**Background**

Stone yards that saw marble and granite slabs into worktops, paving and memorials need a bridge saw that one person can run. Most are small firms with one or two saws and no maintenance staff. They buy from a dealer, stand the saw on an existing floor and repair it with trade parts. Their slabs wait on racks, almost upright.

The maker builds stone machinery. It has sawing, sheet-metal work, welding, turning, milling, grinding and gear cutting. Its suppliers offer castings, forgings, mouldings, heat treatment, coatings, timber, electronics, hydraulics and drives. Its milling and laser tables take 3 m; bar can be sawn, drilled and ground up to 6 m.

**Goals**

- Cut slabs up to 2.9 x 1.8 m, 180 mm thick and 3000 kg.
- Take blades from 400 to 700 mm, with a 50 mm bore.
- Receive a slab within 10 degrees of upright and lay it flat.
- Cut all four edges without lifting the slab again, square within 1 mm per metre.
- Show the operator where the cut will fall before the blade comes down.
- Feed the blade at 6 m/min or more.

**Constraints**

- 150 machines a year.
- Everything, moving parts included, fits 6.5 m across by 6 m deep and 3.5 m high.
- The machine and its supports weigh at most 7000 kg. It may use M20 floor anchors, but no pit.
- Supply: 400 V three-phase, 63 A, 26 kW connected; recycled water at 3 bar.
- Abrasive slurry reaches everything during an eight-hour day. The electrical cabinet meets IP54.
- Neither a slab nor the cutting head may fall if a hose bursts or the power fails.
- There is an emergency stop at the operator's place and another beside the table.

The designer's answer:

**What the slab and the blade ask for**

Three cases size the machine. The first is a 3000 kg slab being raised from flat. The second is normal cutting: 18.5 kW at 1460 rpm is 121 N m, or 605 N at the rim of a 400 mm blade. The third is a blade that jams while the feed motor still pushes with its rated torque. That gives 290 N m on a 45 mm pinion radius, or 6.4 kN, and it sizes the anchors and the deck's lock.

**Move the bridge, turn the slab**

A fixed bridge over a sliding table needs 2.9 m of slab plus 2.9 m of stroke. That uses up the 6 m depth before the bridge or a power unit is placed. So the bridge travels 3200 mm over a table that stays put.

For the second pair of edges, either the head or the table turns. A turned head would cut by moving the whole bridge, about 2200 kg, where the carriage and head are about 950 kg. I turn the table, so every cut runs along one guide. The deck is 3200 x 2000 mm and 3774 mm across its corners, which fits between walls 5000 mm apart on centres.

**Walls that can be delivered**

Two concrete piers of 4.5 x 1.25 x 0.22 m would weigh 5.9 t, which leaves too little of the 7 t. The walls are hollow instead: 3 mm S235 skins, folded, with recessed panels and a flared foot 410 mm wide. The wall is longer than the laser table, so the skins are in three lengths, one to each panel.

Only the left wall guides the bridge sideways, so it takes the whole jam. That is 6.4 kN x 1.52 m / 0.327 m / 2 = 15 kN on each of two anchors, before weight helps. The anchor shoes are therefore 10 mm plate with welded corners.

**Long guides without a long milling machine**

The side beams and the bridge beam are grey iron, sand cast and drilled in jigs. All are longer than 3 m, so ground C45 ways and the racks lie on 5 mm of levelled epoxy. One way of each pair is a hexagonal prism, which guides; the other is flat, so the castings need not be parallel to a hundredth. Bronze shoes run on both. The travel ways lie in oil under belting strips, the feed ways under bellows.

With the carriage at mid-span the bridge beam sags by 9.3 kN x 5000³ / (48 x 110 GPa x 1.26 x 10⁸ mm⁴), about 1.7 mm, counting the box without the oil bath on top. I accept this: it changes depth, and through-cuts end in 75 mm planks.

**Keeping the bridge square**

Driven at one end only, the bridge would drag its far end. With friction of 0.1 that is about 1.1 kN on a 5 m lever, held by shoes 620 mm apart: 9 kN on the guide. So a 60 x 5 mm tube joins a pinion at each end. With 1.5 kN at the far rack it winds up by 0.18 mm.

The travel motor is 0.75 kW through 100:1, for 55 mm/s. With the head parked at the left it needs about 3.6 kN x 37.5 mm = 135 N m, since the prism's slopes double the friction on their side. The feed has 1.1 kW through 60:1: 1400 / 60 x π x 90 mm = 6.6 m/min. It needs about 2 kN, or 90 N m. Both size 75 reducers suit about 150 N m of steady work.

**A carriage that cannot tip**

With the head down, a jam acts about 1.15 m below the ways: 7.4 kN m. The carriage's weight resists with only 9.3 kN x 0.37 m = 3.4 kN m. Keeper plates under the beam hold the rest. Sideways, the travel drive could push 7.4 kN at the same depth. That is 8.5 kN m on ways only 190 mm apart, or 45 kN; I expect the 3 mm blade to bend first, which is to be tested. A bent blade throws segments, so a second switch on the lift, tripped only near the top, must keep torque off the travel motor until the blade is clear of the slab. The present switch trips at both ends of the stroke, and the carriage's four sensor sockets are taken, so the new one's flag and its way into the travel inverter's torque-off circuit have to be worked out. The PLC, whose program isn't in the model yet, is to let the bridge travel only while the depth sensor shows the head within 70 mm of its top, where a 700 mm blade clears a 180 mm slab by 46 mm. A PLC alone is too little to guard people.

The head hangs on four 70 mm chromed columns in bronze bushes. At the lowest point 487 mm of column is free. Even as plain cantilevers, the four bend 0.02 mm under 605 N at their foot. An 80 mm cylinder lifts 25 kN at 5 MPa, against a head of about 5.4 kN.

**Why the motor sits on top**

A motor on the blade's own axis has a radius of 158 mm, which leaves a 400 mm blade 42 mm of cut. I put it above and drive the spindle 1:1 by a banded four-rib belt. The lowest guard is then 110 mm under the axis, so a 400 mm blade cuts 90 mm deep and a 700 mm one 240 mm. As set for the 400 mm blade, the jointed water nozzle hangs about 24 mm lower; it is bent up for the deepest cuts and outward for a larger blade. Two angular-contact bearings near the blade locate the spindle, and a ball bearing floats at the rear.

**Raising three tonnes**

The slab's centre lies up to 1.14 m behind the hinge: 33.6 kN m. The deck and its frame, about 1250 kg, add 14. One cylinder would need a 137 mm bore and would stand where the turning gear is. Two of 100 mm give 2 x 7854 mm² x 14 MPa x 0.231 m = 50.8 kN m, at their shortest arm.

Lying so flat, they load each hinge with about 100 kN. Its 50 mm pin sees 26 MPa in double shear. Past about 72 degrees the weight of slab and table crosses the hinge and pulls, so the counterbalance valves hold both ways. Two arms of heat-treated 42CrMo4, 80 x 40 mm, carry the slab's lower edge. Each takes 14.7 kN, spread from 150 to 260 mm from its bolt, which is 195 MPa across the bolt's hole. At 30 mm thick it would be about 350 MPa, about half the yield strength and too little for three tonnes beside people. The arm's foot bears 50 mm below the bolt, which is therefore pulled with 14.7 kN x 255 / 50 = 75 kN. In an M20 bolt that is 306 MPa, about a third of the yield strength of class 10.9.

**Turning and locking**

A sealed slewing ring carries the deck, and a hydraulic motor turns it through a pinion. A tapered pin, 929 mm from the axis, locks it every 90 degrees. A jam 1.45 m out puts 10 kN on the pin. The 10 degree taper turns that into 1.8 kN of push-out, and the pin's cylinder holds 2.4 kN. On the raised table an off-centre slab also pushes the pin out, and a hose may burst, so a pilot-operated check valve is flanged to the cylinder.

**Processes for 150 a year**

Beams, saddles, carriage and spindle housing are sand castings; five windows in the bridge beam's rear wall open its core. Frames are sawn box section, channel and laser-cut plate, welded, with the ring's seats milled afterwards. Guards and cabinet are laser-cut and folded. Shafts, caps and pulleys are turned. Motors, reducers, cylinders, ring, bearings, belt and controls are trade parts.

**Cables, hoses and stops**

One drag chain serves the bridge and another the head. The first bends at only 100 mm, so the mains run through it as four single cores of 16 mm², each 10 mm thick. Oil for turning and locking stops at the tilt frame; no hose passes the ring. Both emergency stops drop the main contactor, the inverters' torque and the valves' supply.

**Assembly and service**

The table goes in first, on its own anchored base. Then the walls are anchored and the side beams levelled on studs. The bridge is built with its saddles and lowered on, then carriage, columns, spindle and motor. The hood comes off for a blade change, nipples grease bushes and pins, and planks can be replaced.

**Check against the brief**

- Slab size and thickness: met. To come down clear of a 180 mm slab's right end, a 700 mm blade needs the head at 1786 mm; it reaches 1790. At the left end 64 mm remain, so cuts that bite into the planks start there.
- 3000 kg: met by the slab arms, and by the cylinders at the relief valve's 16 MPa, with 22% in hand before friction. At 14 MPa it is only 7%, which friction may use up, so the full lift is to be tested.
- Blades: met for size, missed for speed in granite. The speed is fixed, so a 700 mm blade runs at 54 m/s, which suits marble but is fast for granite. An inverter in a taller cabinet must replace the soft starter and slow it to the 400 mm blade's 31 m/s, which leaves at most 10.6 kW. The motor's fan slows too, so its cooling and the cabinet's have to be worked out.
- Near-upright loading: met, 85 degrees.
- Four edges: met. With the deck turned, the last 138 mm of a 2.9 m slab needs it turned the other way.
- Squareness: to be tested.
- Cut line: met by a line laser in the blade's plane, with the head parked at the left so that its hood casts no shadow.
- Feed: met, 6.6 m/min.
- Space: met, about 5.7 x 5.3 m and 3.0 m high, or 6.3 m across while the cabinet door swings open.
- Mass: met, 6000 kg.
- Floor: met, M20 anchors and no pit.
- Supply: met on current, about 52 A of 63, but missed on power: 25.9 kW of motors by nameplate plus the 0.24 kW control supply make 26.1 kW. A smaller pump motor has to be worked out. The buyer must also say whether the 26 kW means shaft power or the higher power drawn; that answer isn't in yet. Water flow is to be tested.
- Slurry and IP54: to be tested.
- Falling loads: valves on the cylinders hold the slab and the deck's lock; to be tested. For the head it is missed: the lift cylinder has no valve in the model yet, so a burst hose would drop it. A pilot-operated check valve must be flanged to its upper port.
- Emergency stops: met, at the console and on the right side beam, about 1.2 m from the deck's front corner.
- 150 a year: the processes suit it; not costed.

One weak spot I accept: long rows of countersunk screws leave little room for pitch error, so a fitter will sometimes ease the far hole. 
Two more I don't accept. Rack bolts bear on cast skin and need tightening again, and the yards have no maintenance staff, so the bolts' seats must be spot-faced. In a jam the reducers see nearly twice the torque they suit; their maker must confirm that peak, or the inverters must limit the torque.

**Open points**

Not yet in the model that follows, and all needed before its release:

- for safety: travel switch, lift cylinder's check valve, PLC's travel interlock
- for the supply: smaller pump motor, buyer's answer on what the 26 kW means
- for the drives: rack bolts' seats, reducers' peak torque
- for granite: inverter, taller cabinet

design.py (build123d, millimetres) builds the pieces and their assembly, and ends with product, the parts list, where each made piece names the folder of its shop programs. Part 1 of 7:

FILE: design.py
"""Stone bridge saw, 700 class: a bridge on two steel walls, a four-column hydraulic head, and a table that tilts and turns."""

import collections
import functools
import math

from build123d import *


# ---------------------------------------------------------------- walls
SPAN = 5000  # between the middles of the two walls
WALL_L, WALL_H, WALL_T = 4500, 1250, 220
FOOT_W, TOE_H, SHOULDER_H, SOLE_W = 410, 130, 235, 80
ARCH_W, ARCH_H = 185, 56
SKIN_T, WALL_PLATE_T, SHOE_T, SHOE_BEND_R, SHOE_SEAM = 3, 6, 10, 12, 0.5
TOP_BAR = (150, 20)
SEAM_Y = 750  # the skins are butted over a bulkhead, since the laser's table is shorter than the wall
RECESS_L, RECESS_H, RECESS_Z, RECESS_PITCH = 1380, 780, 695, 1490
RECESS_DEEP, RECESS_SLOPE = 45, 37
WINDOW, WINDOW_Y, WINDOW_Z = (200, 100, 5), 400, 850
POCKET_W, POCKET_H, POCKET_Y = 190, 240, 1875
ANCHOR_HOLE = 24  # for M20 floor anchors

# ---------------------------------------------------------------- side beams (x points away from the table)
SIDE_W, SIDE_H, SIDE_Z = 180, 225, 1315
END_COVER_T = 3
SIDE_L = WALL_L - 2 * END_COVER_T
SIDE_FLANGE, SIDE_FOOT_W, SIDE_BAND, SIDE_WEB, SIDE_RIB, RIB_SETBACK = 20, 166, 65, 16, 16, 20
BAYS, BAY_PITCH = 10, 450
BATH_W, BATH_L, BATH_Z = 156, 4450, 180  # the oil bath
GROUT = 5  # the beams are too long for the mill, so ways and racks lie on levelled epoxy in place of planed pads
PAD_Z = BATH_Z + GROUT
RACK_SEAL, RACK_SEAL_SEAT = (8, 2), 13.5  # an O-ring in a countersink round each rack bolt keeps the oil in
DRAIN, DRAIN_L, SIDE_DRAIN = 14, 10, (-50, 2000)  # DIN 906, M14 x 1.5
STUD_X, STUD_YS, STUD_L = 55, (-2140, -1260, -380, 380, 1260, 2140), 140
STRIP_W, STRIP_T, STRIP_TAIL, STRIP_SQUEEZE = 170, 2, 30, 0.2
END_SCREW_X, END_SCREW_Z = 48, 210
STATION_L, STATION_H, STATION_D, STATION_Y, STATION_Z = 170, 115, 48, -2020, 82
SIDE_TRAY, SIDE_TRAY_L, SIDE_TRAY_Y, SIDE_TRAY_Z = (210, 40, 6), 4100, -80, 187
TRAY_SCREW_YS, TRAY_SCREW_Z = (-1720, -860, 0, 860, 1720), 169
SIDE_DOG, SIDE_DOG_L, SIDE_DOG_YS = (30, 15), 60, (-1380, 1910)  # each trips its switch 20 before the buffer

# ---------------------------------------------------------------- ways, shoes and racks, shared by travel and feed
WAY_STOCK = 0.25  # ground off each face of the drawn bars
PRISM_AF, FLAT_WAY = 40 - 2 * WAY_STOCK, (50, 25 - 2 * WAY_STOCK)
WAY_L, TRAVEL_WAY = 4320, (-1780, 2160)  # the travel ends with the keeper pegs 100 short of the button station
WAY_SCREWS = [(k - (BAYS - 1) / 2) * BAY_PITCH for k in range(BAYS)]
TRAVEL_WAY_SCREWS = [y - sum(TRAVEL_WAY) / 2 for y in WAY_SCREWS if y > TRAVEL_WAY[0]]
SLIDE_H = 60  # from the seat of a way to the back of its shoe
SHOE_L, PRISM_SHOE, FLAT_SHOE = 120, (70, 36), (50, SLIDE_H - FLAT_WAY[1])
PRISM_CLEAR, SHOE_SCREW, SHOE_GRIP = 2, 35, 9
SHOE_SHIM, MESH_LIFT = 1, 0.3  # the shims set the travel pinions this far over their nominal mesh, and take up the shoes' wear
BUFFER = (50, 56, 36)
MODULE, RACK, BACKLASH = 3, 30, 0.2
PITCH = math.pi * MODULE
TRAVEL_RACK_TEETH, FEED_RACK_TEETH, RACK_X = 434, 390, 57
TRAVEL_RACK_SCREWS = [(k - 4) * BAY_PITCH + 110 * (1 if k < 4 else -1 if k > 4 else 0) for k in range(9) if k != 4]
FEED_RACK_SCREWS, FEED_RACK_HOLE_Z = [(k - 4) * BAY_PITCH for k in range(9)], 11
TRAVEL_TEETH, FEED_TEETH, PINION_FACE, PINION_L, PINION_HUB = 25, 30, 32, 62, 48
TRAVEL_R, FEED_R = TRAVEL_TEETH * MODULE / 2, FEED_TEETH * MODULE / 2
SHAFT_D, COLLAR_D = 35, 45
DRIVE_KEY = (10, 8, 50, 5, 3.3)  # DIN 6885: width, height, length, depth in the shaft, depth in the hub
BEARING_6207 = (35, 72, 17)

# ---------------------------------------------------------------- saddles (from the cross shaft's axis)
BRIDGE_Y = -210
SHAFT_Z = SIDE_Z + PAD_Z + RACK - MODULE + TRAVEL_R + MESH_LIFT
SADDLE_W, CHEEK_T = 240, 25
SADDLE_FRONT, SADDLE_REAR, SADDLE_FOOT, SADDLE_TOP = -235, 635, -60, 264
SADDLE_BROW = (-120, 190)  # where the sloping nose ends on top, and the height at which it starts
SADDLE_FLOOR = (-170, 570, 60, 80)
SADDLE_SHOES, SADDLE_PAD_W = (-110, 510), 80
SADDLE_PAD_Z = SIDE_Z + PAD_Z + SLIDE_H + SHOE_SHIM - SHAFT_Z
SHOULDER_BORE, CAP_CIRCLE = 62, 96
GUIDE_D, GUIDE_SPINDLE, GUIDE_END = 38, 14, 3  # sealed conveyor rollers
STRIP_Z = SIDE_Z + SIDE_H - SHAFT_Z
LOW_GUIDE_Z, HIGH_GUIDE_Z = STRIP_Z + STRIP_T + GUIDE_D / 2, 130
STRIP_GUIDES = [(SADDLE_FLOOR[0] - GUIDE_D - STRIP_T, LOW_GUIDE_Z), *((y, HIGH_GUIDE_Z) for y in SADDLE_FLOOR[:2]), (SADDLE_FLOOR[1] + GUIDE_D + STRIP_T, LOW_GUIDE_Z)]
FLANGE_BOLTS = [(y, z) for y in (-150, 150) for z in (-35, 100)]
KEEPER_YS, KEEPER_BOLT_ZS, KEEPER_BAR, PEG_D, PEG_L = (-208, 590), (24, 68), (40, 12), 35, 46
PEG_PLAY = 3  # under a rough-cast face, and half of what the teeth engage
PEG_Z = SIDE_Z + SIDE_H - SIDE_BAND - PEG_PLAY - PEG_D / 2 - SHAFT_Z
COVER_T, COVER_HEM, COVER_SCREW_YS = 2, -12, (-60, 575)
COVER_PLUG, COVER_PLUG_Z = (50, 58, 4), 50  # hole, head and its height
TRAVEL_SENSOR_YS, TRAVEL_SENSOR_Z = (240, 310), -19.5
GEARBOX_X = 285  # the travel gearbox's middle, outboard of the wall's
ADAPTER_FLANGES, ADAPTER_FLANGE_T, ADAPTER_NECK, ADAPTER_BORE = (118, 140), 14, 66, 50
SHAFT_INNER, DRIVE_SHAFT_OUTER, IDLE_SHAFT_OUTER = -185, 310, 168
CROSS_TUBE, COUPLING_L, COUPLING_SPIGOT = (60, 5), 100, 25

# ---------------------------------------------------------------- bridge beam (from the middle of its underside)
BEAM, BEAM_Z = (240, 260, 14), 1490
BEAM_TOP_T, BEAM_CHAMFER, BEAM_GAP = 18, 45, 3  # the rough ends stand clear of the flanges; the tongues carry the beam
TRACK, BEAM_LIP = (30, 8 - 2 * WAY_STOCK), (8, 3)  # the keepers' tracks lie behind cast lips
TRACK_HOLE = (7.8, 13, 4)  # hole, counterbore and its depth; an M6 button head floats in it
BEAM_RELIEF = TRACK[1] + GROUT
CORE_WINDOW, CORE_WINDOW_XS = (240, 120), (-1600, -800, 0, 800, 1600)  # in the rear wall
FLANGE_W, FLANGE_H, FLANGE_T = 370, 410, 20
BEAM_L = SPAN - SADDLE_W - 2 * FLANGE_T
TONGUE, TONGUE_L, TONGUE_BOLT_X, TONGUE_BOLT_ZS = (20, 150), 100, 60, (110, 210)
END_WALL_T, TONGUE_GAP, SLEEVE, SLEEVE_HEAD, SLEEVE_SPARE = 25, 4, 27, (50, 8), 2  # M27 x 2
TROUGH, TROUGH_COVE, BEAM_DRAIN = (300, 35), (236, 254), (2280, 273)  # the oil bath round the feed ways
WAY_Y, FEED_PINION_Y, FEED_RACK_X = 95, -5, -285
WAY_Z, BUFFER_PAD_Z, SCREW_RIB = BEAM[1] + GROUT, BEAM[1] + 15, (20, 10)  # the ribs keep the tapped holes blind
DOG_STRIP, DOG_STRIP_L, DOG_Z, DOG_STRIP_SCREWS = (12, 40), 4540, 170, (-2250, -1350, -450, 450, 1350, 2250)
DOG_STRIP_HOLE = (10, 18, 5)  # ISO 273 coarse, and a counterbore in which an M8 button head floats
DOG_L, DOG_H, DOG_T, DOG_EAR, DOG_XS = 180, 56, 25, (30, 76), (-980, 1130)
BELLOWS_W, BELLOWS_FOOT, BELLOWS_TOP, PLEAT, PLEATS = 320, BEAM[1] + TROUGH[1], 403, 15, 36
FRAME_T, FRAME_SCREW_Y, FRAME_SCREW_Z = 3, 173, 385
CARRIERS, CARRIER_T, CARRIER_PROUD, CARRIER_LIP = 3, 6, 2, 12
CHAIN_W, CHAIN_H, CHAIN_PITCH, CHAIN_INSIDE = 116, 50, 66, (100, 35)
POWER_LANE, WATER_LANE, OIL_LANE, CABLE_LANE, EARTH_LANE = -35, -8, 12, 28, 43  # across the chains
MAINS_CORE = 10  # a sheathed single core of 16 mm2, for drag chains
FEED_TRAY, FEED_TRAY_Y, FEED_TRAY_Z = (140, 60, 6), 440, 215
TRAY_END, TRAY_END_T = (200, 80), 10
FEED_LOOP_X, FEED_LOOP_R, FEED_CHAIN_SLOPE = -1090, 150, 18
SIDE_CHAIN_X, SIDE_LOOP_Y, SIDE_LOOP_R = 240, -780, 100
CHAIN_ARM, CHAIN_ARM_L = (180, 60, 6), 210

# ---------------------------------------------------------------- carriage (from the middle of its top)
HEAD_X, CARRIAGE_Z = 285, 1930
CARRIAGE_L, CARRIAGE_W, CARRIAGE_H, CARRIAGE_GAP, CARRIAGE_SLAB, DRAFT = 760, 384, 473, 320, 30, 1
KEEPER_PLAY = 0.05  # under the ground tracks, set by shims
KEEPER_SHIM = (13, 24, CARRIAGE_Z - CARRIAGE_H + FLAT_SHOE[1] + KEEPER_PLAY - BEAM_Z)
KEEPER_Z = -CARRIAGE_H - KEEPER_SHIM[2]
CARRIAGE_PAD_Z = BEAM_Z + WAY_Z + SLIDE_H - CARRIAGE_Z
CAST_PAD_Z = CARRIAGE_PAD_Z + GROUT  # no cutter reaches so far up the tunnel, so the shoes are aligned in a jig and bedded on epoxy
CARRIAGE_SHOE_X = 310
COLUMN_D, COLUMN_X, COLUMN_Y, COLUMN_BOSS, COLUMN_CORE = 70, 130, 235, 132, 76
COLUMNS = [(x, y) for x in (-COLUMN_X, COLUMN_X) for y in (-COLUMN_Y, COLUMN_Y)]
BUSH_D, BUSH_L, BUSH_SEAT, BUSH_FLANGE, WIPER = 85, 70, 72, (100, 12), (80, 7)
RAM_Y, RAM_LUG = 245, (290, 32)
KEEPER_PLATE, KEEPER_SHOE_Y, KEEPER_BOLTS = (120, 20), WAY_Y, (35, 176)
FEED_X, FEED_SPIGOT, FEED_FLANGE, FEED_CIRCLE, FEED_SEAT_Z = -285, 90, (210, 14), 184, 48
FEED_PINION_Z = BEAM_Z + WAY_Z + 7 - CARRIAGE_Z
SENSOR_ANGLE, SENSOR_ANGLE_L, SENSOR_AT, SENSOR_SCREW, SENSOR_REACH = (50, 50, 5), 40, 32, 11, 57
LIFT_SENSOR, FLAG_ROD_Y, FLAG_ROD_L = (225, 170), 212, 630
LIFT_FLAGS = (10, -435)  # the limit switch trips here; the upper pair of nuts ends the way down, and is set anew for each size of blade
DEPTH_SENSOR, DEPTH_SENSOR_Y, DEPTH_SCREW, DEPTH_OUTLET, WIRE_EYE = (70, 50, 55), -140, 45, 8, 14  # a draw-wire sensor gives the depth of cut
SENSOR_BOX, SENSOR_BOX_AT, SENSOR_BOX_SCREW, SENSOR_PORT, PORT_PITCH = (80, 30, 22), (130, -50), 48, (15, 10), 18  # the carriage's four sensors plug in here

# ---------------------------------------------------------------- head (from the spindle's axis, under the beam's middle)
SPINDLE_Z = 1270
PLATE_W, PLATE_T, PLATE_FRONT, PLATE_REAR, PLATE_EAR = 350, 25, -285, 310, (-20, 250, 500)
TIE_Z, TOP_Z, COLUMN_SEAT = 130, 1240, 8
COLUMN_L = TOP_Z - TIE_Z - PLATE_T + 2 * COLUMN_SEAT
MOTOR_PLATE, MOTOR_PLATE_Z, JACK_STUDS = (-260, 185, 20), 1312, [(x, y) for x in (-145, 145) for y in (-120, 140)]
MOTOR_H, MOTOR_D, MOTOR_L, MOTOR_FEET, MOTOR_SETBACK, MOTOR_FOOT_T, MOTOR_SHAFT = 160, 315, 540, 254, 108, 20, (42, 110)  # IEC 160L
MOTOR_Z = MOTOR_PLATE_Z + MOTOR_PLATE[2] + MOTOR_H
NOSE_Y, MOTOR_BEHIND = -295, 12  # the front of the spindle housing; the motor's shoulder lies behind it
MOTOR_Y = NOSE_Y + MOTOR_BEHIND
MOTOR_BOLTS = [(x, MOTOR_Y + MOTOR_SETBACK + y) for x in (-MOTOR_FEET / 2, MOTOR_FEET / 2) for y in (0, MOTOR_FEET)]
RAM_BORE, RAM_ROD, RAM_TUBE, RAM_STROKE, RAM_BOLTS, LIFT_UP = 80, 40, 95, 470, 92, 15
RAM_CAP, RAM_PISTON, RAM_GLAND = 45, 50, 60  # the cap stands over the top plate
RAM_L = RAM_PISTON + RAM_STROKE + RAM_GLAND - PLATE_T  # under the top plate
HOUSING_W, HOUSING_L, HOUSING_CORE, HOUSING_SCREWS = 150, 260, 76, [(x, y) for x in (-48, 48) for y in (45, 215)]
BEARING_7211, BEARING_6210, SEAL, CAP_D, CAP_SCREWS = (55, 100, 21), (50, 90, 20), (70, 90, 10), 145, 122
CAP_T, CAP_SPIGOT, CAP_NIP, REAR_SEAT, REAR_FLOAT, SPINDLE_BODY = 18, 2, 0.5, 24, 0.2, 65
# Places along the spindle, forward of the housing's front
PULLEY_AT, PULLEY_W, LOCKNUT_W, FLANGE_AT, BLADE_AT, SPINDLE_TIP = 28, 82, 11, 125, 171, 224
PULLEY_SEAT, FLANGE_SEAT, ARBOR = 52, 40, 50  # the arbor takes blades with a 50 mm bore
PULLEY_D, GROOVE_W, GROOVE_DEEP, GROOVE_PITCH, GROOVE_ANGLE, RIBS = 187, 16.3, 18, 19, 19, 4  # ISO 4183, section SPB
PULLEY_KEY, FLANGE_KEY, MOTOR_KEY = (16, 10, 56, 6, 4.3), (12, 8, 36, 5, 3.3), (12, 8, 80, 5, 3.3)
BLADE_D, BLADE_T, SEGMENTS, SEGMENT_H, BLADE_FLANGE_D, BLADE_FLANGE_T = 400, 3, 28, 10, 200, 22
SHROUD_W, SHROUD_FOOT, SHROUD_TOP, SHROUD_CORNER, SHROUD_Y, SHROUD_DEEP, SHROUD_T, SHROUD_R = 490, -40, 1710, 30, -430, 145, 2, 8
SHROUD_BAR, SHROUD_BAR_SCREW = 25, 150
SHROUD_BACK_T, SHROUD_BACK_R, SHROUD_BACK_LIP, SHROUD_PLAY, HUB_SLOT = 1.5, 2, 20, 1, (126, 96)
HOOD = [(-520, -42), (170, -42), (390, 5), (390, 160), (180, 380), (-195, 380), (-520, 72)]
HOOD_DEEP, HOOD_T, HOOD_BACK_T, HOOD_LIP, HOOD_SCREW_IN, HUB_HOLE = 86, 2, 3, 36, 22, 76
HOOD_FIXINGS = [(x, z) for x in (-200, 200) for z in (30, 280)]
NUT_COVER = (120, 105, 22)
FLAP, FLAP_SCREWS, FLAP_Z, FLAP_BAR = (72, 210, 4), 22, 0, (20, 6)
WATER_BLOCK, WATER_BLOCK_L, WATER_Z, G_HALF = 30, 50, 35, (20.955, 1.814)  # G1/2

# ---------------------------------------------------------------- table (from the floor under its middle)
TABLE_X, TABLE_Y = 30, -190
RAIL_X, RAIL_FRONT, RAIL_REAR = 680, -1030, 520
BASE_RAIL, BASE_Z, BASE_CROSS, BASE_CROSS_Z = (160, 160, 8), 50, (120, 120, 10), 115
CROSS_YS, END_W, END_T = (-955, 455), 180, 20
FOOT, FOOT_IN, FOOT_WEB_T, FOOT_WEB_IN = (270, 200, 15), 80, 12, 150
REST_PAD = (120, 100, 4)
TILT_RAIL, TILT_BAR, TILT_SPINE_X = (160, 140, 8), (120, 140, 6), 300
RAM_BEAM = (*TILT_BAR[:2], 10)  # its face takes a cylinder's 125 kN
HINGE_Z = BASE_Z + BASE_RAIL[1] + REST_PAD[2] + TILT_RAIL[1] / 2
HINGE_PLATE, HINGE_BOLTS, HINGE_SHELF = (180, 140, 20), (68, 30), (180, 125, 20)
LUG_T, LUG_R, LUG_REACH, LUG_GAP, PIN_D, KNUCKLE_T, KNUCKLE_R, KNUCKLE_BUSH = 20, 45, 70, 56, 50, 50, 48, (58, 70, 2.8)
HINGE_Y = RAIL_FRONT - END_T - HINGE_PLATE[2] - LUG_REACH
TILT_RAM_X, ROD_PIN_Y, TILT = 525, -35, 85  # the cylinders' places
RAM_PIVOT_Y = CROSS_YS[0] + BASE_CROSS[0] / 2 + LUG_REACH
TILT_RAM_OPEN = math.hypot(ROD_PIN_Y - RAM_PIVOT_Y, HINGE_Z - BASE_CROSS_Z)
TILT_BORE, TILT_ROD, TILT_TUBE, TILT_CLOSED, TILT_STROKE, EYE_D, EYE_W, EYE_NECK = 100, 56, 115, 800, 500, 90, 55, 62
TILT_VALVE, TILT_PIPE = (100, 70, 45), 16
RING_BED, RING_PLATE_T, RING_SEAT_DEEP, TILT_RIB_Y = (720, -580, 440), 25, 3, -330
RING_MODULE, RING_TEETH, TURN_TEETH, RING_H, RING_STEP, RING_RACE, RING_BORE = 6, 138, 21, 56, 10, 710, 610
RING_CIRCLES, RING_BOLTS, RING_BACKLASH, RING_LAND = (654, 750), 12, 0.4, 780
BED_SEAT, DECK_SEAT = (RING_BORE - 0.1, RING_RACE + 20), (RING_RACE + 0.1, RING_LAND + 4)  # milled after welding; each leaves a pilot in its ring's bore
BED_DRAINS, DECK_DRAINS = [(x, y) for x in (-200, 200) for y in (-520, 370)], [(x, y) for x in (-350, 350) for y in (-370, 370)]
TURN_Y = -RING_MODULE * (RING_TEETH + TURN_TEETH) / 2
BED_Z = HINGE_Z + TILT_RAIL[1] / 2
RING_Z = BED_Z + RING_PLATE_T - RING_SEAT_DEEP
ORBIT_SPIGOT, ORBIT_BOLTS, ORBIT_SHAFT, TURN_PINION_W, TURN_KEY = 82.5, 106.4, 32, 36, (10, 8, 45, 5, 3.3)  # SAE A flange
TURN_HUB_D, TURN_HUB_L = 60, 20  # the hub reaches down into the ring bed
TURN_PINION_L = TURN_HUB_L + TURN_PINION_W
INDEX_AT, INDEX_PIN, INDEX_TIP, INDEX_TAPER = (-455, -810), 30, 23, 10
INDEX_STROKE, INDEX_SPARE, INDEX_BOLTS, INDEX_SPACER = 30, 3, 44, (6.4, 12, 5)  # the spare stroke keeps the taper seated; slurry runs off between the spacers
LOCK_BED, LOCK_BED_Z = (140, 15), 280
INDEX_GUIDE, INDEX_SPIGOT, INDEX_WIPER = (78, 100), 40, (38, 5)
SOCKET_PAD, SOCKET_FLANGE, SOCKET_BOSS, SOCKET_H, SOCKET_BOLTS, SOCKET_GRIP = (90, 20), (90, 10), 44, 23, 66, 17
DECK_L, DECK_W, DECK_Z = 3200, 2000, RING_Z + RING_H - RING_SEAT_DEEP
DECK_CHANNEL, DECK_BAR, DECK_BAR_Y, DECK_CROSS_XS = (120, 50, 6), (100, 120, 5), 470, (445, 1050)
DECK_PLATE = (2 * DECK_CROSS_XS[0] - DECK_BAR[0], 2 * DECK_BAR_Y - DECK_BAR[0])
BATTEN, BATTEN_SCREWS = (50, 15), (-1500, -500, 500, 1500)
PLANK, PLANK_PAIRS, PLANK_JOINT = (120, 75), 12, 2
PAIR_PITCH = (DECK_L - 2 * PLANK[0] - PLANK_JOINT) / (PLANK_PAIRS - 1)
PLANK_XS = [(k - (PLANK_PAIRS - 1) / 2) * PAIR_PITCH + s * (PLANK[0] + PLANK_JOINT) / 2 for k in range(PLANK_PAIRS) for s in (-1, 1)]
STOP_X, STOP_PAD, STOP_ARM, STOP_FOOT, STOP_CHEEK, STOP_DROOP = 720, (45, 100, 110), (260, 80, 40), 50, (160, 126, 6), 10  # the arm's foot bears on the pad, below the bolt

# ---------------------------------------------------------------- cabinet, console, power unit
CABINET, CABINET_T, CABINET_X, CABINET_Y = (750, 750, 220), 2, -100, 255  # along the wall, high, deep; its back and its middle, from the cross shaft
CABINET_RAIL, CABINET_BOLT_X, CABINET_SPACER = (50, 12), 60, (9, 28, 8)
DOOR_DEEP, DOOR_GAP, DOOR_GASKET, DOOR_SQUEEZE, DOOR_SWING = 20, 4, (11, 8), 2.5, 180
DOOR_HINGE, DOOR_HINGE_Y, DOOR_LOCK_AT, CAM_REACH, CAM_Z, LOCK_KEEPER = (60, 12), 300, (-330, 250), 40, 19.5, (18, 6, 40)
FILTER, FILTER_MAT, FILTER_HOLE = (150, 18), (128, 10), 114
PANEL, PANEL_SCREW, PANEL_GAP, DIN_YS, DIN_L = (700, 720, 3), 340, 15, (235, 10, -220), 640
BOARD, BOARD_AT, BOARD_HOLES, BOARD_GAP = (110, 70, 1.6), (235, -105), (50, 30), 10
BOARD_CHANNELS, CHANNEL_PITCH, EDGE_ROW = 8, 11, 29
CONSOLE, CONSOLE_T, CONSOLE_AT, CONSOLE_TURN = (403, 335, 158), 2, (135, -607, 228), 11.5  # its back's middle, from the cross shaft
SCREEN, SCREEN_AT, METER, METER_ATS = (204, 145, 178, 120), (-8, 45), (56, 42), ((142, 95), (142, 32))
BUTTON_ATS, STOP_AT, BUTTON_HOLE = ((142, -36), (20, -58), (20, -110), (-85, -110), (-128, -110), (-171, -110), (-140, 100)), (142, -100), 22.3
CONSOLE_ARM, CONSOLE_ARM_YS, SHELF, SHELF_BOLTS = (40, 60), (-70, -520), (380, 150, 6), (150, 45)
TANK, TANK_T, TANK_AT, SKID, SKID_X, LID_T = (950, 450, 355), 3, (1650, 2480), (80, 40, 4), 350, 6
TANK_RIM, TANK_OPENING, TANK_GASKET, TANK_SQUEEZE = (1000, 500, 8), (930, 430), 2, 0.4
PUMP_SETS = {"Table": (-255, 112, 220, 330, (190, 140)), "Lift": (240, 90, 176, 280, (140, 125))}  # x, shaft height, diameter, length, feet
MANIFOLD, MANIFOLD_AT, VALVE_PITCH, VALVE, REGULATOR_H = (240, 70, 40), (20, -110), 52, (46, 66, 46), 40
G_THREE_QUARTERS = (26.441, 1.814)  # G3/4

EAST, WEST, BACK, FRONT, UP, DOWN = (1, 0, 0), (-1, 0, 0), (0, 1, 0), (0, -1, 0), (0, 0, 1), (0, 0, -1)
CLEAR = {3: 3.4, 4: 4.5, 5: 5.5, 6: 6.6, 8: 9, 10: 11, 12: 13.5, 16: 17.5, 20: 22}  # ISO 273, medium
COARSE = {3: 0.5, 4: 0.7, 5: 0.8, 6: 1, 8: 1.25, 10: 1.5, 12: 1.75, 16: 2, 20: 2.5, 30: 3.5}
FINE = {DRAIN: 1.5, 18: 1, SLEEVE: 2, **dict((G_HALF, G_THREE_QUARTERS))}
LEAD_IN, CENTRE_DEEP, THREAD_RELIEF = 0.8, 6, 3
ON_BASE = (Align.CENTER, Align.CENTER, Align.MIN)
HANGING = (Align.CENTER, Align.CENTER, Align.MAX)


# ================================================================ features

def at(x=0, y=0, z=0, up=UP, along=None):
    """A place whose own z points along up, and whose own x along along."""
    return Location(Plane((x, y, z), x_dir=along, z_dir=up))


def on_circle(d, count, z=0, up=UP, start=45):
    return [at(d / 2 * math.cos(a), d / 2 * math.sin(a), z, up) for a in (math.radians(start + 360 * k / count) for k in range(count))]


def on_corners(x, y, z=0, up=UP):
    return [at(a, b, z, up) for a in (-x, x) for b in (-y, y)]


def block(xs, ys, zs, mode=Mode.ADD):
    with Locations((min(xs), min(ys), min(zs))):
        Box(abs(xs[1] - xs[0]), abs(ys[1] - ys[0]), abs(zs[1] - zs[0]), align=Align.MIN, mode=mode)


def rods(places, d, length, mode=Mode.ADD):
    with Locations(*places):
        Cylinder(d / 2, length, align=ON_BASE, mode=mode)


def holes(places, d, depth, mouth=0):
    """Holes into the faces that the places stand on. mouth: the diameter of a 90 degree countersink or lead-in."""
    with Locations(*places):
        Cylinder(d / 2, depth, align=HANGING, mode=Mode.SUBTRACT)
        if mouth:
            Cone(d / 2, mouth / 2, (mouth - d) / 2, align=HANGING, mode=Mode.SUBTRACT)


def sunk_holes(places, size, depth):
    """Clearance holes that take the head of an ISO 10642 screw flush."""
    holes(places, CLEAR[size], depth, 2.24 * size)


def counterbored_holes(places, sizes, depth):
    """sizes: the hole, its counterbore and the counterbore's depth."""
    holes(places, sizes[0], depth)
    holes(places, *sizes[1:])


def seats(places, d, depth):
    holes(places, d, depth, d + 2 * LEAD_IN)


def plate(outline, t, corner=0, plane=Plane.XY, mode=Mode.ADD, taper=0):
    with BuildSketch(plane) as face:
        Polygon(*outline, align=None)
        if corner:
            fillet(face.vertices(), corner)
    extrude(face.sketch, amount=t, dir=plane.z_dir, taper=taper, mode=mode)


def rectangle(xs, ys):
    return [(xs[0], ys[0]), (xs[1], ys[0]), (xs[1], ys[1]), (xs[0], ys[1])]


def centred(w, h):
    return rectangle((-w / 2, w / 2), (-h / 2, h / 2))


def both_sides(half):
    """A symmetric outline from its right half, given from the bottom up."""
    return [*half, *((-x, y) for x, y in reversed(half))]


def turned(profile, edge=0.5, plane=Plane.XZ, mode=Mode.ADD):
    """Revolves (diameter, z) points about z; square outside corners get a lead-in of edge, or of a point's third number."""
    points, out = [Vector(p[0] / 2, p[1]) for p in profile], []
    way = math.copysign(1, sum(a.cross(b).Z for a, b in zip(points, points[1:] + points[:1])))
    for given, before, here, after in zip(profile, points[-1:] + points, points, points[1:] + points[:1]):
        a, b, size = (here - before).normalized(), (after - here).normalized(), given[2] if len(given) > 2 else edge
        out += [here - a * size, here + b * size] if size and here.X and a.cross(b).Z * way > 0.99 else [here]
    with BuildSketch(plane) as section:
        Polygon(*((p.X, p.Y) for p in out), align=None)
    revolve(section.sketch, Axis(plane.origin, plane.y_dir), mode=mode)


def ring(bore, outside, z0, z1, edge=0.5, mode=Mode.ADD):
    turned([(bore, z0), (outside, z0), (outside, z1), (bore, z1)], edge, mode=mode)


def centre_holes(z0, z1):
    """60 degree centres in both ends of a shaft, for the tailstock and the grinder."""
    with Locations(at(z=z0), at(z=z1, up=DOWN)):
        Cone(CENTRE_DEEP * math.tan(math.radians(30)), 0, CENTRE_DEEP, align=ON_BASE, mode=Mode.SUBTRACT)


def bar(section, length):
    """A length of stock along x, about the origin; its section lies in y and z."""
    extrude(Plane.YZ * section, amount=length / 2, both=True)


def flat_section(w, h):
    with BuildSketch() as section:
        Rectangle(w, h)
    return section.sketch


def box_section(w, h, wall):
    with BuildSketch() as section:
        RectangleRounded(w, h, 2 * wall)
        RectangleRounded(w - 2 * wall, h - 2 * wall, wall, mode=Mode.SUBTRACT)
    return section.sketch


def channel_section(w, h, wall):
    with BuildSketch() as section:
        Polygon(*both_sides([(w / 2, 0), (w / 2, h), (w / 2 - wall, h), (w / 2 - wall, wall)]), align=None)
    return section.sketch


def angle_section(w, h, wall):
    with BuildSketch() as section:
        Polygon((0, 0), (w, 0), (w, wall), (wall, wall), (wall, h), (0, h), align=None)
    return section.sketch


def shifted(points, amounts, closed=True):
    """The corners of an outline whose edges have each moved to their left."""
    points = [Vector(*p) for p in points]
    ways = [(b - a).normalized() for a, b in zip(points, points[1:] + points[:closed])]
    lefts, out = [Vector(-w.Y, w.X) * s for w, s in zip(ways, amounts)], []
    for k, p in enumerate(points):
        i, j = ((k - 1) % len(ways), k) if closed else (max(k - 1, 0), min(k, len(ways) - 1))
        turn = ways[i].cross(ways[j]).Z
        out.append(p + lefts[i] + ways[i] * ((lefts[j] - lefts[i]).cross(ways[j]).Z / turn if abs(turn) > 1e-9 else 0))
    return [(p.X, p.Y) for p in out]


def bent_section(points, t, r):
    """Sheet that lies to the left of a line of corners, bent to the inside radius r (one radius, or one for each bend)."""
    other = shifted(points, [t] * len(points), closed=False)
    radii = r if isinstance(r, list) else [r] * len(points)
    with BuildSketch() as section:
        Polygon(*points, *reversed(other), align=None)
        for k in range(1, len(points) - 1):
            left = (Vector(*points[k]) - Vector(*points[k - 1])).cross(Vector(*points[k + 1]) - Vector(*points[k])).Z > 0
            for corner, radius in ((points[k], radii[k - 1] + t * left), (other[k], radii[k - 1] + t * (not left))):
                fillet(min(section.vertices(), key=lambda v: math.dist((v.X, v.Y), corner)), radius)
    return section.sketch


def flange(start, end, t, r, leg, angle=90):
    """Folds a leg up from the edge start to end of a sheet that lies on z = 0, to the edge's left. leg: (along the edge from its middle, away from the bend) corners."""
    a, b = Vector(*start, t), Vector(*end, t)
    root = Plane((a + b) / 2, x_dir=a - b, z_dir=UP)
    hinge = Axis(root.origin + Vector(0, 0, r), root.x_dir)
    with BuildSketch(Plane(root.origin - Vector(0, 0, t / 2), x_dir=root.x_dir, z_dir=root.y_dir)) as edge:
        Rectangle((a - b).length, t)
    revolve(edge.sketch, hinge, angle)
    plate(leg, t, plane=Plane(root.location * Pos(0, 0, r) * Rot(angle, 0, 0) * Pos(0, 0, -r - t)))


def tray(outline, depth, t, r, plain=()):
    """A sheet on z = 0 with its edges folded up square, but for the plain ones. outline: its outside, anticlockwise."""
    count = len(outline)
    floor = shifted(outline, [0 if k in plain else r + t for k in range(count)])
    inside = shifted(outline, [0 if k in plain else t for k in range(count)])
    plate(floor, t)
    for k in set(range(count)) - set(plain):
        a, b = Vector(*floor[k]), Vector(*floor[(k + 1) % count])
        way, half, reach = (a - b).normalized(), (a - b).length / 2, depth - r - t
        ends = [half if other % count in plain else abs((Vector(*inside[corner % count]) - (a + b) / 2).dot(way)) - 0.15 for other, corner in ((k - 1, k), (k + 1, k + 1))]
        flange(floor[k], floor[(k + 1) % count], t, r, rectangle((-ends[1], ends[0]), (0, reach)))


def tooth_gaps(module, teeth, z0, z1, backlash=BACKLASH):
    """Cuts 20 degree involute teeth into a blank, with the root that a hob's rounded tip leaves; a gap lies on +x."""
    pitch_r, pressure, nose = module * teeth / 2, math.radians(20), 0.25 * module
    base, tip, sunk = pitch_r * math.cos(pressure), pitch_r + 1.25 * module, 1.25 * module - nose
    land = math.pi * module / 4 + backlash / 2 - sunk * math.tan(pressure) - nose / math.cos(pressure)
    involute = lambda a: math.tan(a) - a
    half = lambda r: math.pi / 2 / teeth + backlash / 2 / pitch_r - involute(pressure) + involute(math.acos(base / r))
    root = [Vector(pitch_r - sunk - nose * math.cos(a), sunk * math.tan(a) + nose * math.sin(a)).rotate(Axis.Z, math.degrees((land - sunk * math.tan(a)) / pitch_r))
            for a in map(math.radians, (0, 25, 45, 60, 70))]
    flank = [root[-1], *(Vector(r, 0).rotate(Axis.Z, math.degrees(half(r))) for r in (root[-1].length + (tip - root[-1].length) * (k / 5) ** 2 for k in range(1, 6)))]
    mirrored = lambda points: [Vector(p.X, -p.Y) for p in points]
    with BuildSketch() as gap:
        with BuildLine():
            Spline(*mirrored(root[::-1]), *root)
            Spline(*flank)
            Spline(*mirrored(flank))
            Line(flank[-1], mirrored(flank)[-1])
        make_face()
    with BuildSketch(Plane.XY.offset(z0)) as gaps:
        with PolarLocations(0, teeth):
            add(gap.sketch)
    extrude(gaps.sketch, amount=z1 - z0, dir=UP, mode=Mode.SUBTRACT)


def rack_teeth(teeth):
    """A square rack along x with its teeth up, and a gap at its middle and at each end."""
    slope = math.tan(math.radians(20))
    floor, crest = PITCH / 4 - 1.25 * MODULE * slope, PITCH / 4 + MODULE * slope
    tooth = [(floor, RACK - 2.25 * MODULE), (crest, RACK), (PITCH - crest, RACK), (PITCH - floor, RACK - 2.25 * MODULE)]
    end = teeth * PITCH / 2
    top = [(k * PITCH - end + x, z) for k in range(teeth) for x, z in tooth]
    plate([(end, 0), (-end, 0), (-end, top[0][1]), *top, (end, top[0][1])], RACK, plane=Plane.XZ.offset(-RACK / 2))


def key_seat(key, d, z):
    """A closed keyway on the +x side of a shaft along z."""
    with BuildSketch(Plane((d / 2 - key[3], 0, z), x_dir=UP, z_dir=EAST)) as slot:
        SlotOverall(key[2], key[0])
    extrude(slot.sketch, amount=key[3] + 1, mode=Mode.SUBTRACT)


def key_place(key, d, z):
    return at(d / 2 - key[3], 0, z, EAST, UP)


def keyway(key, d, z0, z1):
    block((0, d / 2 + key[4]), (-key[0] / 2, key[0] / 2), (z0, z1), Mode.SUBTRACT)


def hexagon(across, z0, z1, mode=Mode.ADD):
    with BuildSketch(Plane.XY.offset(z0)) as flats:
        RegularPolygon(across / 2, 6, major_radius=False)
    extrude(flats.sketch, amount=z1 - z0, mode=mode)


# ================================================================ standard parts

def named(part, label):
    part.label = label
    return part


@functools.cache
def make_cap_screw(d, length):
    head, key = {3: (5.5, 2.5), 4: (7, 3), 5: (8.5, 4), 6: (10, 5), 8: (13, 6), 10: (16, 8), 12: (18, 10), 16: (24, 14), 20: (30, 17)}[d]
    with BuildPart() as screw:
        turned([(0, -length), (d, -length), (d, 0), (head, 0, 0), (head, d, d / 10), (0, d)], 0.5)
        hexagon(key, 0.45 * d, d, Mode.SUBTRACT)
    return named(screw.part, f"ISO4762 M{d}x{length}")


@functools.cache
def make_hex_bolt(d, length):
    across, high = {6: (10, 4), 8: (13, 5.3), 10: (16, 6.4), 12: (18, 7.5), 16: (24, 10), 20: (30, 12.5)}[d]
    with BuildPart() as bolt:
        hexagon(across, 0, high)
        turned([(0, -length), (d, -length, 0.6), (d, 0), (0, 0)], 0)
    return named(bolt.part, f"ISO4017 M{d}x{length}")


@functools.cache
def make_sunk_screw(d, length):
    with BuildPart() as screw:
        turned([(0, -length), (d, -length, 0.6), (d, -0.62 * d), (2.24 * d, 0), (0, 0)], 0)
        hexagon({6: 4, 8: 5, 10: 6}[d], -0.4 * d, 0, Mode.SUBTRACT)
    return named(screw.part, f"ISO10642 M{d}x{length}")


@functools.cache
def make_button_screw(d, length):
    head, key = {3: (5.7, 2), 4: (7.6, 2.5), 5: (9.5, 3), 6: (10.5, 4), 8: (14, 5)}[d]
    with BuildPart() as screw:
        turned([(0, -length), (d, -length, 0.4), (d, 0), (head, 0), (head, 0.1 * d), (0.85 * head, 0.35 * d), (0.5 * head, 0.55 * d), (0, 0.55 * d)], 0)
        hexagon(key, 0.15 * d, d, Mode.SUBTRACT)
    return named(screw.part, f"ISO7380 M{d}x{length}")


NUTS = {6: (10, 5.2), 8: (13, 6.8), 10: (16, 8.4), 12: (18, 10.8), 16: (24, 14.8), 20: (30, 18)}  # ISO 4032: across flats, height


@functools.cache
def make_nut(d):
    with BuildPart() as nut:
        hexagon(NUTS[d][0], 0, NUTS[d][1])
        rods([at()], d, NUTS[d][1], Mode.SUBTRACT)
    return named(nut.part, f"ISO4032 M{d}")


@functools.cache
def make_stud(d, length):
    with BuildPart() as stud:
        ring(0, d, -length, 0, 0.6)
    return named(stud.part, f"ROD M{d}x{length}")


@functools.cache
def make_set_screw(d, length):
    with BuildPart() as screw:
        ring(0, d, -length, 0, 0.6)
        hexagon(d / 2, -0.6 * d, 0, Mode.SUBTRACT)
    return named(screw.part, f"ISO4026 M{d}x{length}")


COACH_SCREW, WOOD_SCREW = (8, 70), (8, 60)


def make_coach_screw():
    d, length = COACH_SCREW
    with BuildPart() as screw:
        hexagon(13, 0, 5.5)
        turned([(0, -length), (1, -length), (d, 9 - length), (d, 0), (0, 0)], 0)
    return screw.part


def make_wood_screw():
    d, length = WOOD_SCREW
    with BuildPart() as screw:
        turned([(0, -length), (1, -length), (d, 1.2 * d - length), (d, -d / 2), (2 * d, 0), (0, 0)], 0)
        hexagon(5, -3, 0, Mode.SUBTRACT)
    return named(screw.part, f"WOOD {d}x{length}")


def make_o_ring(bore, cord):
    with BuildPart() as seal:
        Torus((bore + cord) / 2, cord / 2)
    return named(seal.part, f"ORING {bore}x{cord}")


def make_drain_plug():
    with BuildPart() as plug:
        ring(0, DRAIN, -DRAIN_L, 0, 0.8)
        hexagon(DRAIN / 2, -DRAIN_L / 2, 0, Mode.SUBTRACT)
    return plug.part


GREASE_NIPPLE_D = 6  # thread, major diameter
GREASE_NIPPLE_DEEP = 5.5  # length of the thread
GREASE_NIPPLE_AF = 7  # hexagon, across flats
GREASE_NIPPLE_BODY = 3  # height of the hexagon
GREASE_NIPPLE_ANGLE = 0  # the head's lean from the thread's axis
GREASE_NIPPLE_Z = 3  # height at which the head's axis leaves the thread's
GREASE_NIPPLE_OUT = 0  # along the head's axis to its foot
GREASE_NIPPLE_HEAD = 6.5  # diameter of the head's bead, which the coupler grips
NIPPLE, NIPPLE_TAP, GREASE_WAY = GREASE_NIPPLE_D, 8, 5  # DIN 71412 A, M6


def make_grease_nipple_nipple():
    lean = math.radians(GREASE_NIPPLE_ANGLE)
    along = (math.sin(lean), 0, math.cos(lean))
    with BuildPart() as nipple:
        Cylinder(GREASE_NIPPLE_D / 2, GREASE_NIPPLE_DEEP, align=(Align.CENTER, Align.CENTER, Align.MAX))
        chamfer(nipple.edges().group_by(Axis.Z)[0], 0.6)
        with BuildSketch():
            RegularPolygon(GREASE_NIPPLE_AF / 2, 6, major_radius=False, rotation=30)  # a flat faces +x
        extrude(amount=GREASE_NIPPLE_BODY)
        with BuildSketch(Plane(origin=(0, 0, GREASE_NIPPLE_Z), x_dir=(along[2], 0, -along[0]), z_dir=(0, -1, 0))):  # half the head
            f = GREASE_NIPPLE_OUT
            Polygon((0, 0), (3, 0), (3, f), (2.45, f + 1.4), (2.45, f + 2.8), (GREASE_NIPPLE_HEAD / 2, f + 3.8), (GREASE_NIPPLE_HEAD / 2, f + 4.9), (1.6, f + 7.5), (0, f + 7.5), align=None)
        revolve(axis=Axis((0, 0, GREASE_NIPPLE_Z), along))
        with Locations(Plane(origin=(0, 0, GREASE_NIPPLE_Z), x_dir=(along[2], 0, -along[0]), z_dir=along).offset(GREASE_NIPPLE_OUT + 7.5)):
            Cylinder(1, 1, mode=Mode.SUBTRACT)
            with Locations((0, 0, -0.9)):
                Sphere(0.9)  # the ball that closes it
        with Locations((0, 0, -GREASE_NIPPLE_DEEP)):
            Cylinder(1.25, GREASE_NIPPLE_DEEP + GREASE_NIPPLE_Z, align=(Align.CENTER, Align.CENTER, Align.MIN), mode=Mode.SUBTRACT)
    return nipple.part


def grease_ways(places, depth):
    """Tapped for a nipple, and drilled on at the tap's core size."""
    holes(places, GREASE_WAY, depth)
    holes(places, NIPPLE, NIPPLE_TAP)


CLINCH = {4: (5.4, 7.9, 2), 5: (6.4, 8.7, 2), 6: (8.7, 11, 4)}  # self-clinching nuts: shank, body, height


def make_clinch_nut(d):
    shank, body, high = CLINCH[d]
    with BuildPart() as nut:
        turned([(d, -0.9), (shank, -0.9), (shank, 0), (body, 0), (body, high), (d, high)], 0)
    return named(nut.part, f"CLINCH M{d}")


def make_washer(bore, outside, t):
    with BuildPart() as washer:
        ring(bore, outside, 0, t, 0)
    return washer.part


CIRCLIPS = {35: (33, 1.5, 1.6, 3.9), 40: (37.5, 1.75, 1.85, 4.4), 50: (47, 2, 2.15, 5.1)}  # DIN 471: groove, thickness, groove's width, ring's width


def make_circlip(d):
    groove, t, _, wide = CIRCLIPS[d]
    with BuildPart() as clip:
        ring(groove, groove + 2 * wide, 0, t, 0)
        block((-3, 3), (-d, 0), (0, t), Mode.SUBTRACT)
    return clip.part


def make_key(key):
    with BuildPart() as steel:
        with BuildSketch():
            SlotOverall(key[2], key[0])
        extrude(amount=key[1])
    return steel.part


def make_inner_ring(bearing):
    bore, outside, wide = bearing
    with BuildPart() as inner:
        ring(bore, bore + 0.35 * (outside - bore), 0, wide, 1)
    return inner.part


def make_outer_ring(bearing):
    """With its balls and seals, which lie a little deep."""
    bore, outside, wide = bearing
    race, land = bore + 0.35 * (outside - bore) + 0.1, bore + 0.7 * (outside - bore)
    with BuildPart() as outer:
        turned([(race, 1), (land, 1), (land, 0), (outside, 0, 1), (outside, wide, 1), (land, wide), (land, wide - 1), (race, wide - 1)], 0)
    return outer.part


# ================================================================ walls

WALL_SIDE = [(FOOT_W / 2 - SOLE_W, 0), (FOOT_W / 2, 0), (FOOT_W / 2, TOE_H), (WALL_T / 2, SHOULDER_H), (WALL_T / 2, WALL_H), (TOP_BAR[0] / 2, WALL_H)]
SKIN_END, PAN_X = WALL_L / 2 - WALL_PLATE_T, WALL_T / 2 - RECESS_DEEP - SKIN_T


def wall_skin(y0, y1):
    """One face of a wall with its flared foot, about the middle of its recess."""
    extrude(Plane.XZ.offset(-y1) * bent_section(WALL_SIDE, SKIN_T, SKIN_T), amount=y1 - y0, dir=FRONT)
    block((0, WALL_T), (-RECESS_L / 2, RECESS_L / 2), (RECESS_Z - RECESS_H / 2, RECESS_Z + RECESS_H / 2), Mode.SUBTRACT)


def make_middle_skin():
    with BuildPart() as skin:
        wall_skin(-SEAM_Y, SEAM_Y)
    return skin.part


def make_right_skin():
    pocket = POCKET_Y - RECESS_PITCH
    with BuildPart() as skin:
        wall_skin(SEAM_Y - RECESS_PITCH, SKIN_END - RECESS_PITCH)
        block((0, FOOT_W), (pocket - POCKET_W / 2, pocket + POCKET_W / 2), (0, POCKET_H), Mode.SUBTRACT)
    return skin.part


def make_left_skin():
    with BuildPart() as skin:
        add(make_right_skin())
        mirror(about=Plane.XZ, mode=Mode.REPLACE)
    return skin.part

def recess_pan():
    """The floor of a recess on z = 0, with four sloping sides that rise to the skin."""
    slope = math.radians(RECESS_SLOPE)
    reach = (RECESS_DEEP - SKIN_T * (1 - math.cos(slope))) / math.sin(slope)
    splay = SKIN_T * math.sin(slope) + reach * math.cos(slope)
    margin = splay + SKIN_T * math.sin(slope) + 0.1
    floor = centred(RECESS_L - 2 * margin, RECESS_H - 2 * margin)
    plate(floor, SKIN_T)
    for a, b in zip(floor, floor[1:] + floor[:1]):
        half = math.dist(a, b) / 2
        flange(a, b, SKIN_T, SKIN_T, both_sides([(half, 0), (half + splay - 0.2, reach)]), RECESS_SLOPE)


def make_recess_pan():
    with BuildPart() as pan:
        recess_pan()
    return pan.part


def make_window_pan():
    with BuildPart() as pan:
        recess_pan()
        with BuildSketch():
            with Locations(*((y, WINDOW_Z - RECESS_Z) for y in (-WINDOW_Y, WINDOW_Y))):
                RectangleRounded(WINDOW[0] - 2 * WINDOW[2], WINDOW[1] - 2 * WINDOW[2], WINDOW[2])
        extrude(amount=SKIN_T, mode=Mode.SUBTRACT)
    return pan.part


def make_window_sleeve():
    with BuildPart() as sleeve:
        bar(box_section(*WINDOW), 2 * PAN_X)
    return sleeve.part


def make_wall_end():
    with BuildPart() as end:
        plate(both_sides([(ARCH_W / 2, ARCH_H), *WALL_SIDE[:-1]]), WALL_PLATE_T, 5)
    return end.part


def make_bulkhead():
    inside = shifted(WALL_SIDE, [SKIN_T] * len(WALL_SIDE), closed=False)
    with BuildPart() as bulkhead:
        plate(both_sides([(ARCH_W / 2, ARCH_H), *inside[:4], (inside[4][0], WALL_H - TOP_BAR[1])]), WALL_PLATE_T, 5)
    return bulkhead.part


def make_anchor_shoe():
    """The back of an anchor pocket on z = 0, with the pocket's floor and cheeks folded out of it and welded to each other."""
    bend = SHOE_T + SHOE_BEND_R
    half, high, reach = POCKET_W / 2 - bend, POCKET_H - bend, (FOOT_W - WALL_T) / 2 - SHOE_BEND_R
    sole, inside = -bend - high / 2, POCKET_W / 2 - SHOE_T - SHOE_SEAM
    cheek = [(sole, 0), (high / 2, 0), (high / 2, 4), (sole + TOE_H, reach), (sole, reach)]
    with BuildPart() as shoe:
        plate(rectangle((-half, half), (bend, POCKET_H)), SHOE_T)
        flange((-half, bend), (half, bend), SHOE_T, SHOE_BEND_R, rectangle((-inside, inside), (0, reach)))
        flange((half, bend), (half, POCKET_H), SHOE_T, SHOE_BEND_R, [(-s, v) for s, v in cheek])
        flange((-half, POCKET_H), (-half, bend), SHOE_T, SHOE_BEND_R, cheek)
        holes([at(0, 0, bend + reach / 2, FRONT)], ANCHOR_HOLE, SHOE_T)
    return shoe.part


def make_top_bar():
    with BuildPart() as top:
        bar(flat_section(*TOP_BAR), 2 * SKIN_END)
        holes([at(y, x, TOP_BAR[1] / 2) for y in STUD_YS for x in (-STUD_X, STUD_X)], 20, TOP_BAR[1])
    return top.part


# ================================================================ side beams and ways

SIDE_STUDS = [(x, y) for y in STUD_YS for x in (-STUD_X, STUD_X)]
BUFFER_AT = (WAY_L + BUFFER[0]) / 2
TRAVEL_BUFFER_YS = (TRAVEL_WAY[0] - BUFFER[0] / 2, TRAVEL_WAY[1] + BUFFER[0] / 2)
SIDE_BUFFER_YS = [s * y for y in TRAVEL_BUFFER_YS for s in (-1, 1)]  # one beam serves both walls
SIDE_DRAIN_AT, RACK_SEALS = at(*SIDE_DRAIN, SIDE_H - SIDE_BAND, DOWN), [at(RACK_X, y, PAD_Z) for y in TRAVEL_RACK_SCREWS]
END_SCREWS = [at(x, s * SIDE_L / 2, END_SCREW_Z, (0, s, 0)) for s in (-1, 1) for x in (-END_SCREW_X, END_SCREW_X)]
STATION_EARS = (-STATION_L / 2 - 10, STATION_L / 2 + 10)
STATION_SCREW_Z, STATION_WASHER = 35, (6.4, 18, 1.6)  # the washers hold it clear of the rough web


def side_beam_bays():
    """The pockets between the ribs, on both sides of the web."""
    low, high, end = SIDE_FLANGE, SIDE_H - SIDE_BAND, SIDE_L / 2 - SIDE_RIB
    with BuildPart() as bays:
        with BuildSketch(Plane.YZ.offset(SIDE_WEB / 2)):
            for middle in WAY_SCREWS:
                y0, y1 = max(middle - (BAY_PITCH - SIDE_RIB) / 2, -end), min(middle + (BAY_PITCH - SIDE_RIB) / 2, end)
                with Locations(((y0 + y1) / 2, (low + high) / 2)):
                    RectangleRounded(y1 - y0, high - low, 8)
        extrude(amount=(SIDE_W - SIDE_WEB) / 2)
        fillet(bays.edges().group_by(Axis.X)[0], 6)
        plate(rectangle((-end, end), (low, high)), RIB_SETBACK, 8, Plane.YZ.offset(SIDE_W / 2 - RIB_SETBACK))
        mirror(about=Plane.YZ)
    return bays.part


SIDE_OUTLINE = [(SIDE_FOOT_W / 2, 0), (SIDE_FOOT_W / 2, SIDE_H - SIDE_BAND - (SIDE_W - SIDE_FOOT_W) / 2), (SIDE_W / 2, SIDE_H - SIDE_BAND)]


def side_beam_casting():
    with BuildPart() as casting:
        plate(both_sides([*SIDE_OUTLINE, (SIDE_W / 2, SIDE_H)]), SIDE_L, plane=Plane.XZ.offset(-SIDE_L / 2))
        add(side_beam_bays(), mode=Mode.SUBTRACT)
        plate(centred(BATH_W, BATH_L), SIDE_H - BATH_Z, 6, Plane((0, 0, SIDE_H), x_dir=EAST, z_dir=DOWN), Mode.SUBTRACT)
        fillet([edge for edge in casting.edges() if abs(edge.center().Z - BATH_Z) < 0.01], 2)
        for s in (-1, 1):  # the cover strip's tail lies here
            block((-STRIP_W / 2 - 1, STRIP_W / 2 + 1), (s * SIDE_L / 2, s * (SIDE_L / 2 - STRIP_T + STRIP_SQUEEZE)), (SIDE_H - STRIP_TAIL - 2, SIDE_H), Mode.SUBTRACT)
    return casting.part


def make_side_beam():
    with BuildPart() as beam:
        add(side_beam_casting())
        holes([at(x, y, 0, DOWN) for x, y in SIDE_STUDS], CLEAR[20], SIDE_FLANGE)
        holes([at(0, y, BATH_Z) for y in WAY_SCREWS], 8, 18)
        holes([at(0, y, BATH_Z) for y in SIDE_BUFFER_YS], 12, 16)
        holes([at(RACK_X, y, BATH_Z) for y in TRAVEL_RACK_SCREWS], CLEAR[8], BATH_Z - SIDE_H + SIDE_BAND)
        holes([SIDE_DRAIN_AT], DRAIN, BATH_Z - SIDE_H + SIDE_BAND)
        holes(END_SCREWS, 6, 16)
        holes([at(SIDE_W / 2, y, TRAY_SCREW_Z, EAST) for y in TRAY_SCREW_YS], 8, 18)
        holes([at(-SIDE_WEB / 2, STATION_Y + y, STATION_Z + STATION_SCREW_Z, WEST) for y in STATION_EARS], 6, SIDE_WEB)
    return beam.part


def make_side_bed():
    """Poured into the bath round waxed plugs, it takes up the casting's bow and leaves one level face for way and rack."""
    with BuildPart() as bed:
        plate(centred(BATH_W, BATH_L), GROUT, 6, Plane.XY.offset(BATH_Z))
        fillet(bed.edges().group_by(Axis.Z)[0], 2)
        holes([at(0, y, PAD_Z) for y in WAY_SCREWS], CLEAR[8], GROUT)
        holes([at(0, y, PAD_Z) for y in SIDE_BUFFER_YS], CLEAR[12], GROUT)
        holes([at(*SIDE_DRAIN, PAD_Z)], DRAIN, GROUT)
        holes(RACK_SEALS, CLEAR[8], GROUT, RACK_SEAL_SEAT)
    return bed.part


def make_end_cover():
    with BuildPart() as cover:
        plate(both_sides([*SIDE_OUTLINE, (SIDE_W / 2, SIDE_H + STRIP_T)]), END_COVER_T, 3)
        holes([at(x, END_SCREW_Z, END_COVER_T) for x in (-END_SCREW_X, END_SCREW_X)], CLEAR[6], END_COVER_T)
    return cover.part


def prism_way(length, screws):
    with BuildPart() as way:
        with BuildSketch(Plane.YZ):
            RegularPolygon(PRISM_AF / 2, 6, major_radius=False)
        extrude(amount=length / 2, both=True)
        sunk_holes([at(x, 0, PRISM_AF / 2) for x in screws], 8, PRISM_AF)
    return way.part


def make_prism_way():
    return prism_way(TRAVEL_WAY[1] - TRAVEL_WAY[0], TRAVEL_WAY_SCREWS)


def make_feed_prism():
    return prism_way(WAY_L, WAY_SCREWS)


WAY_SINK = 0.5  # the screws lie this far under the sliding face
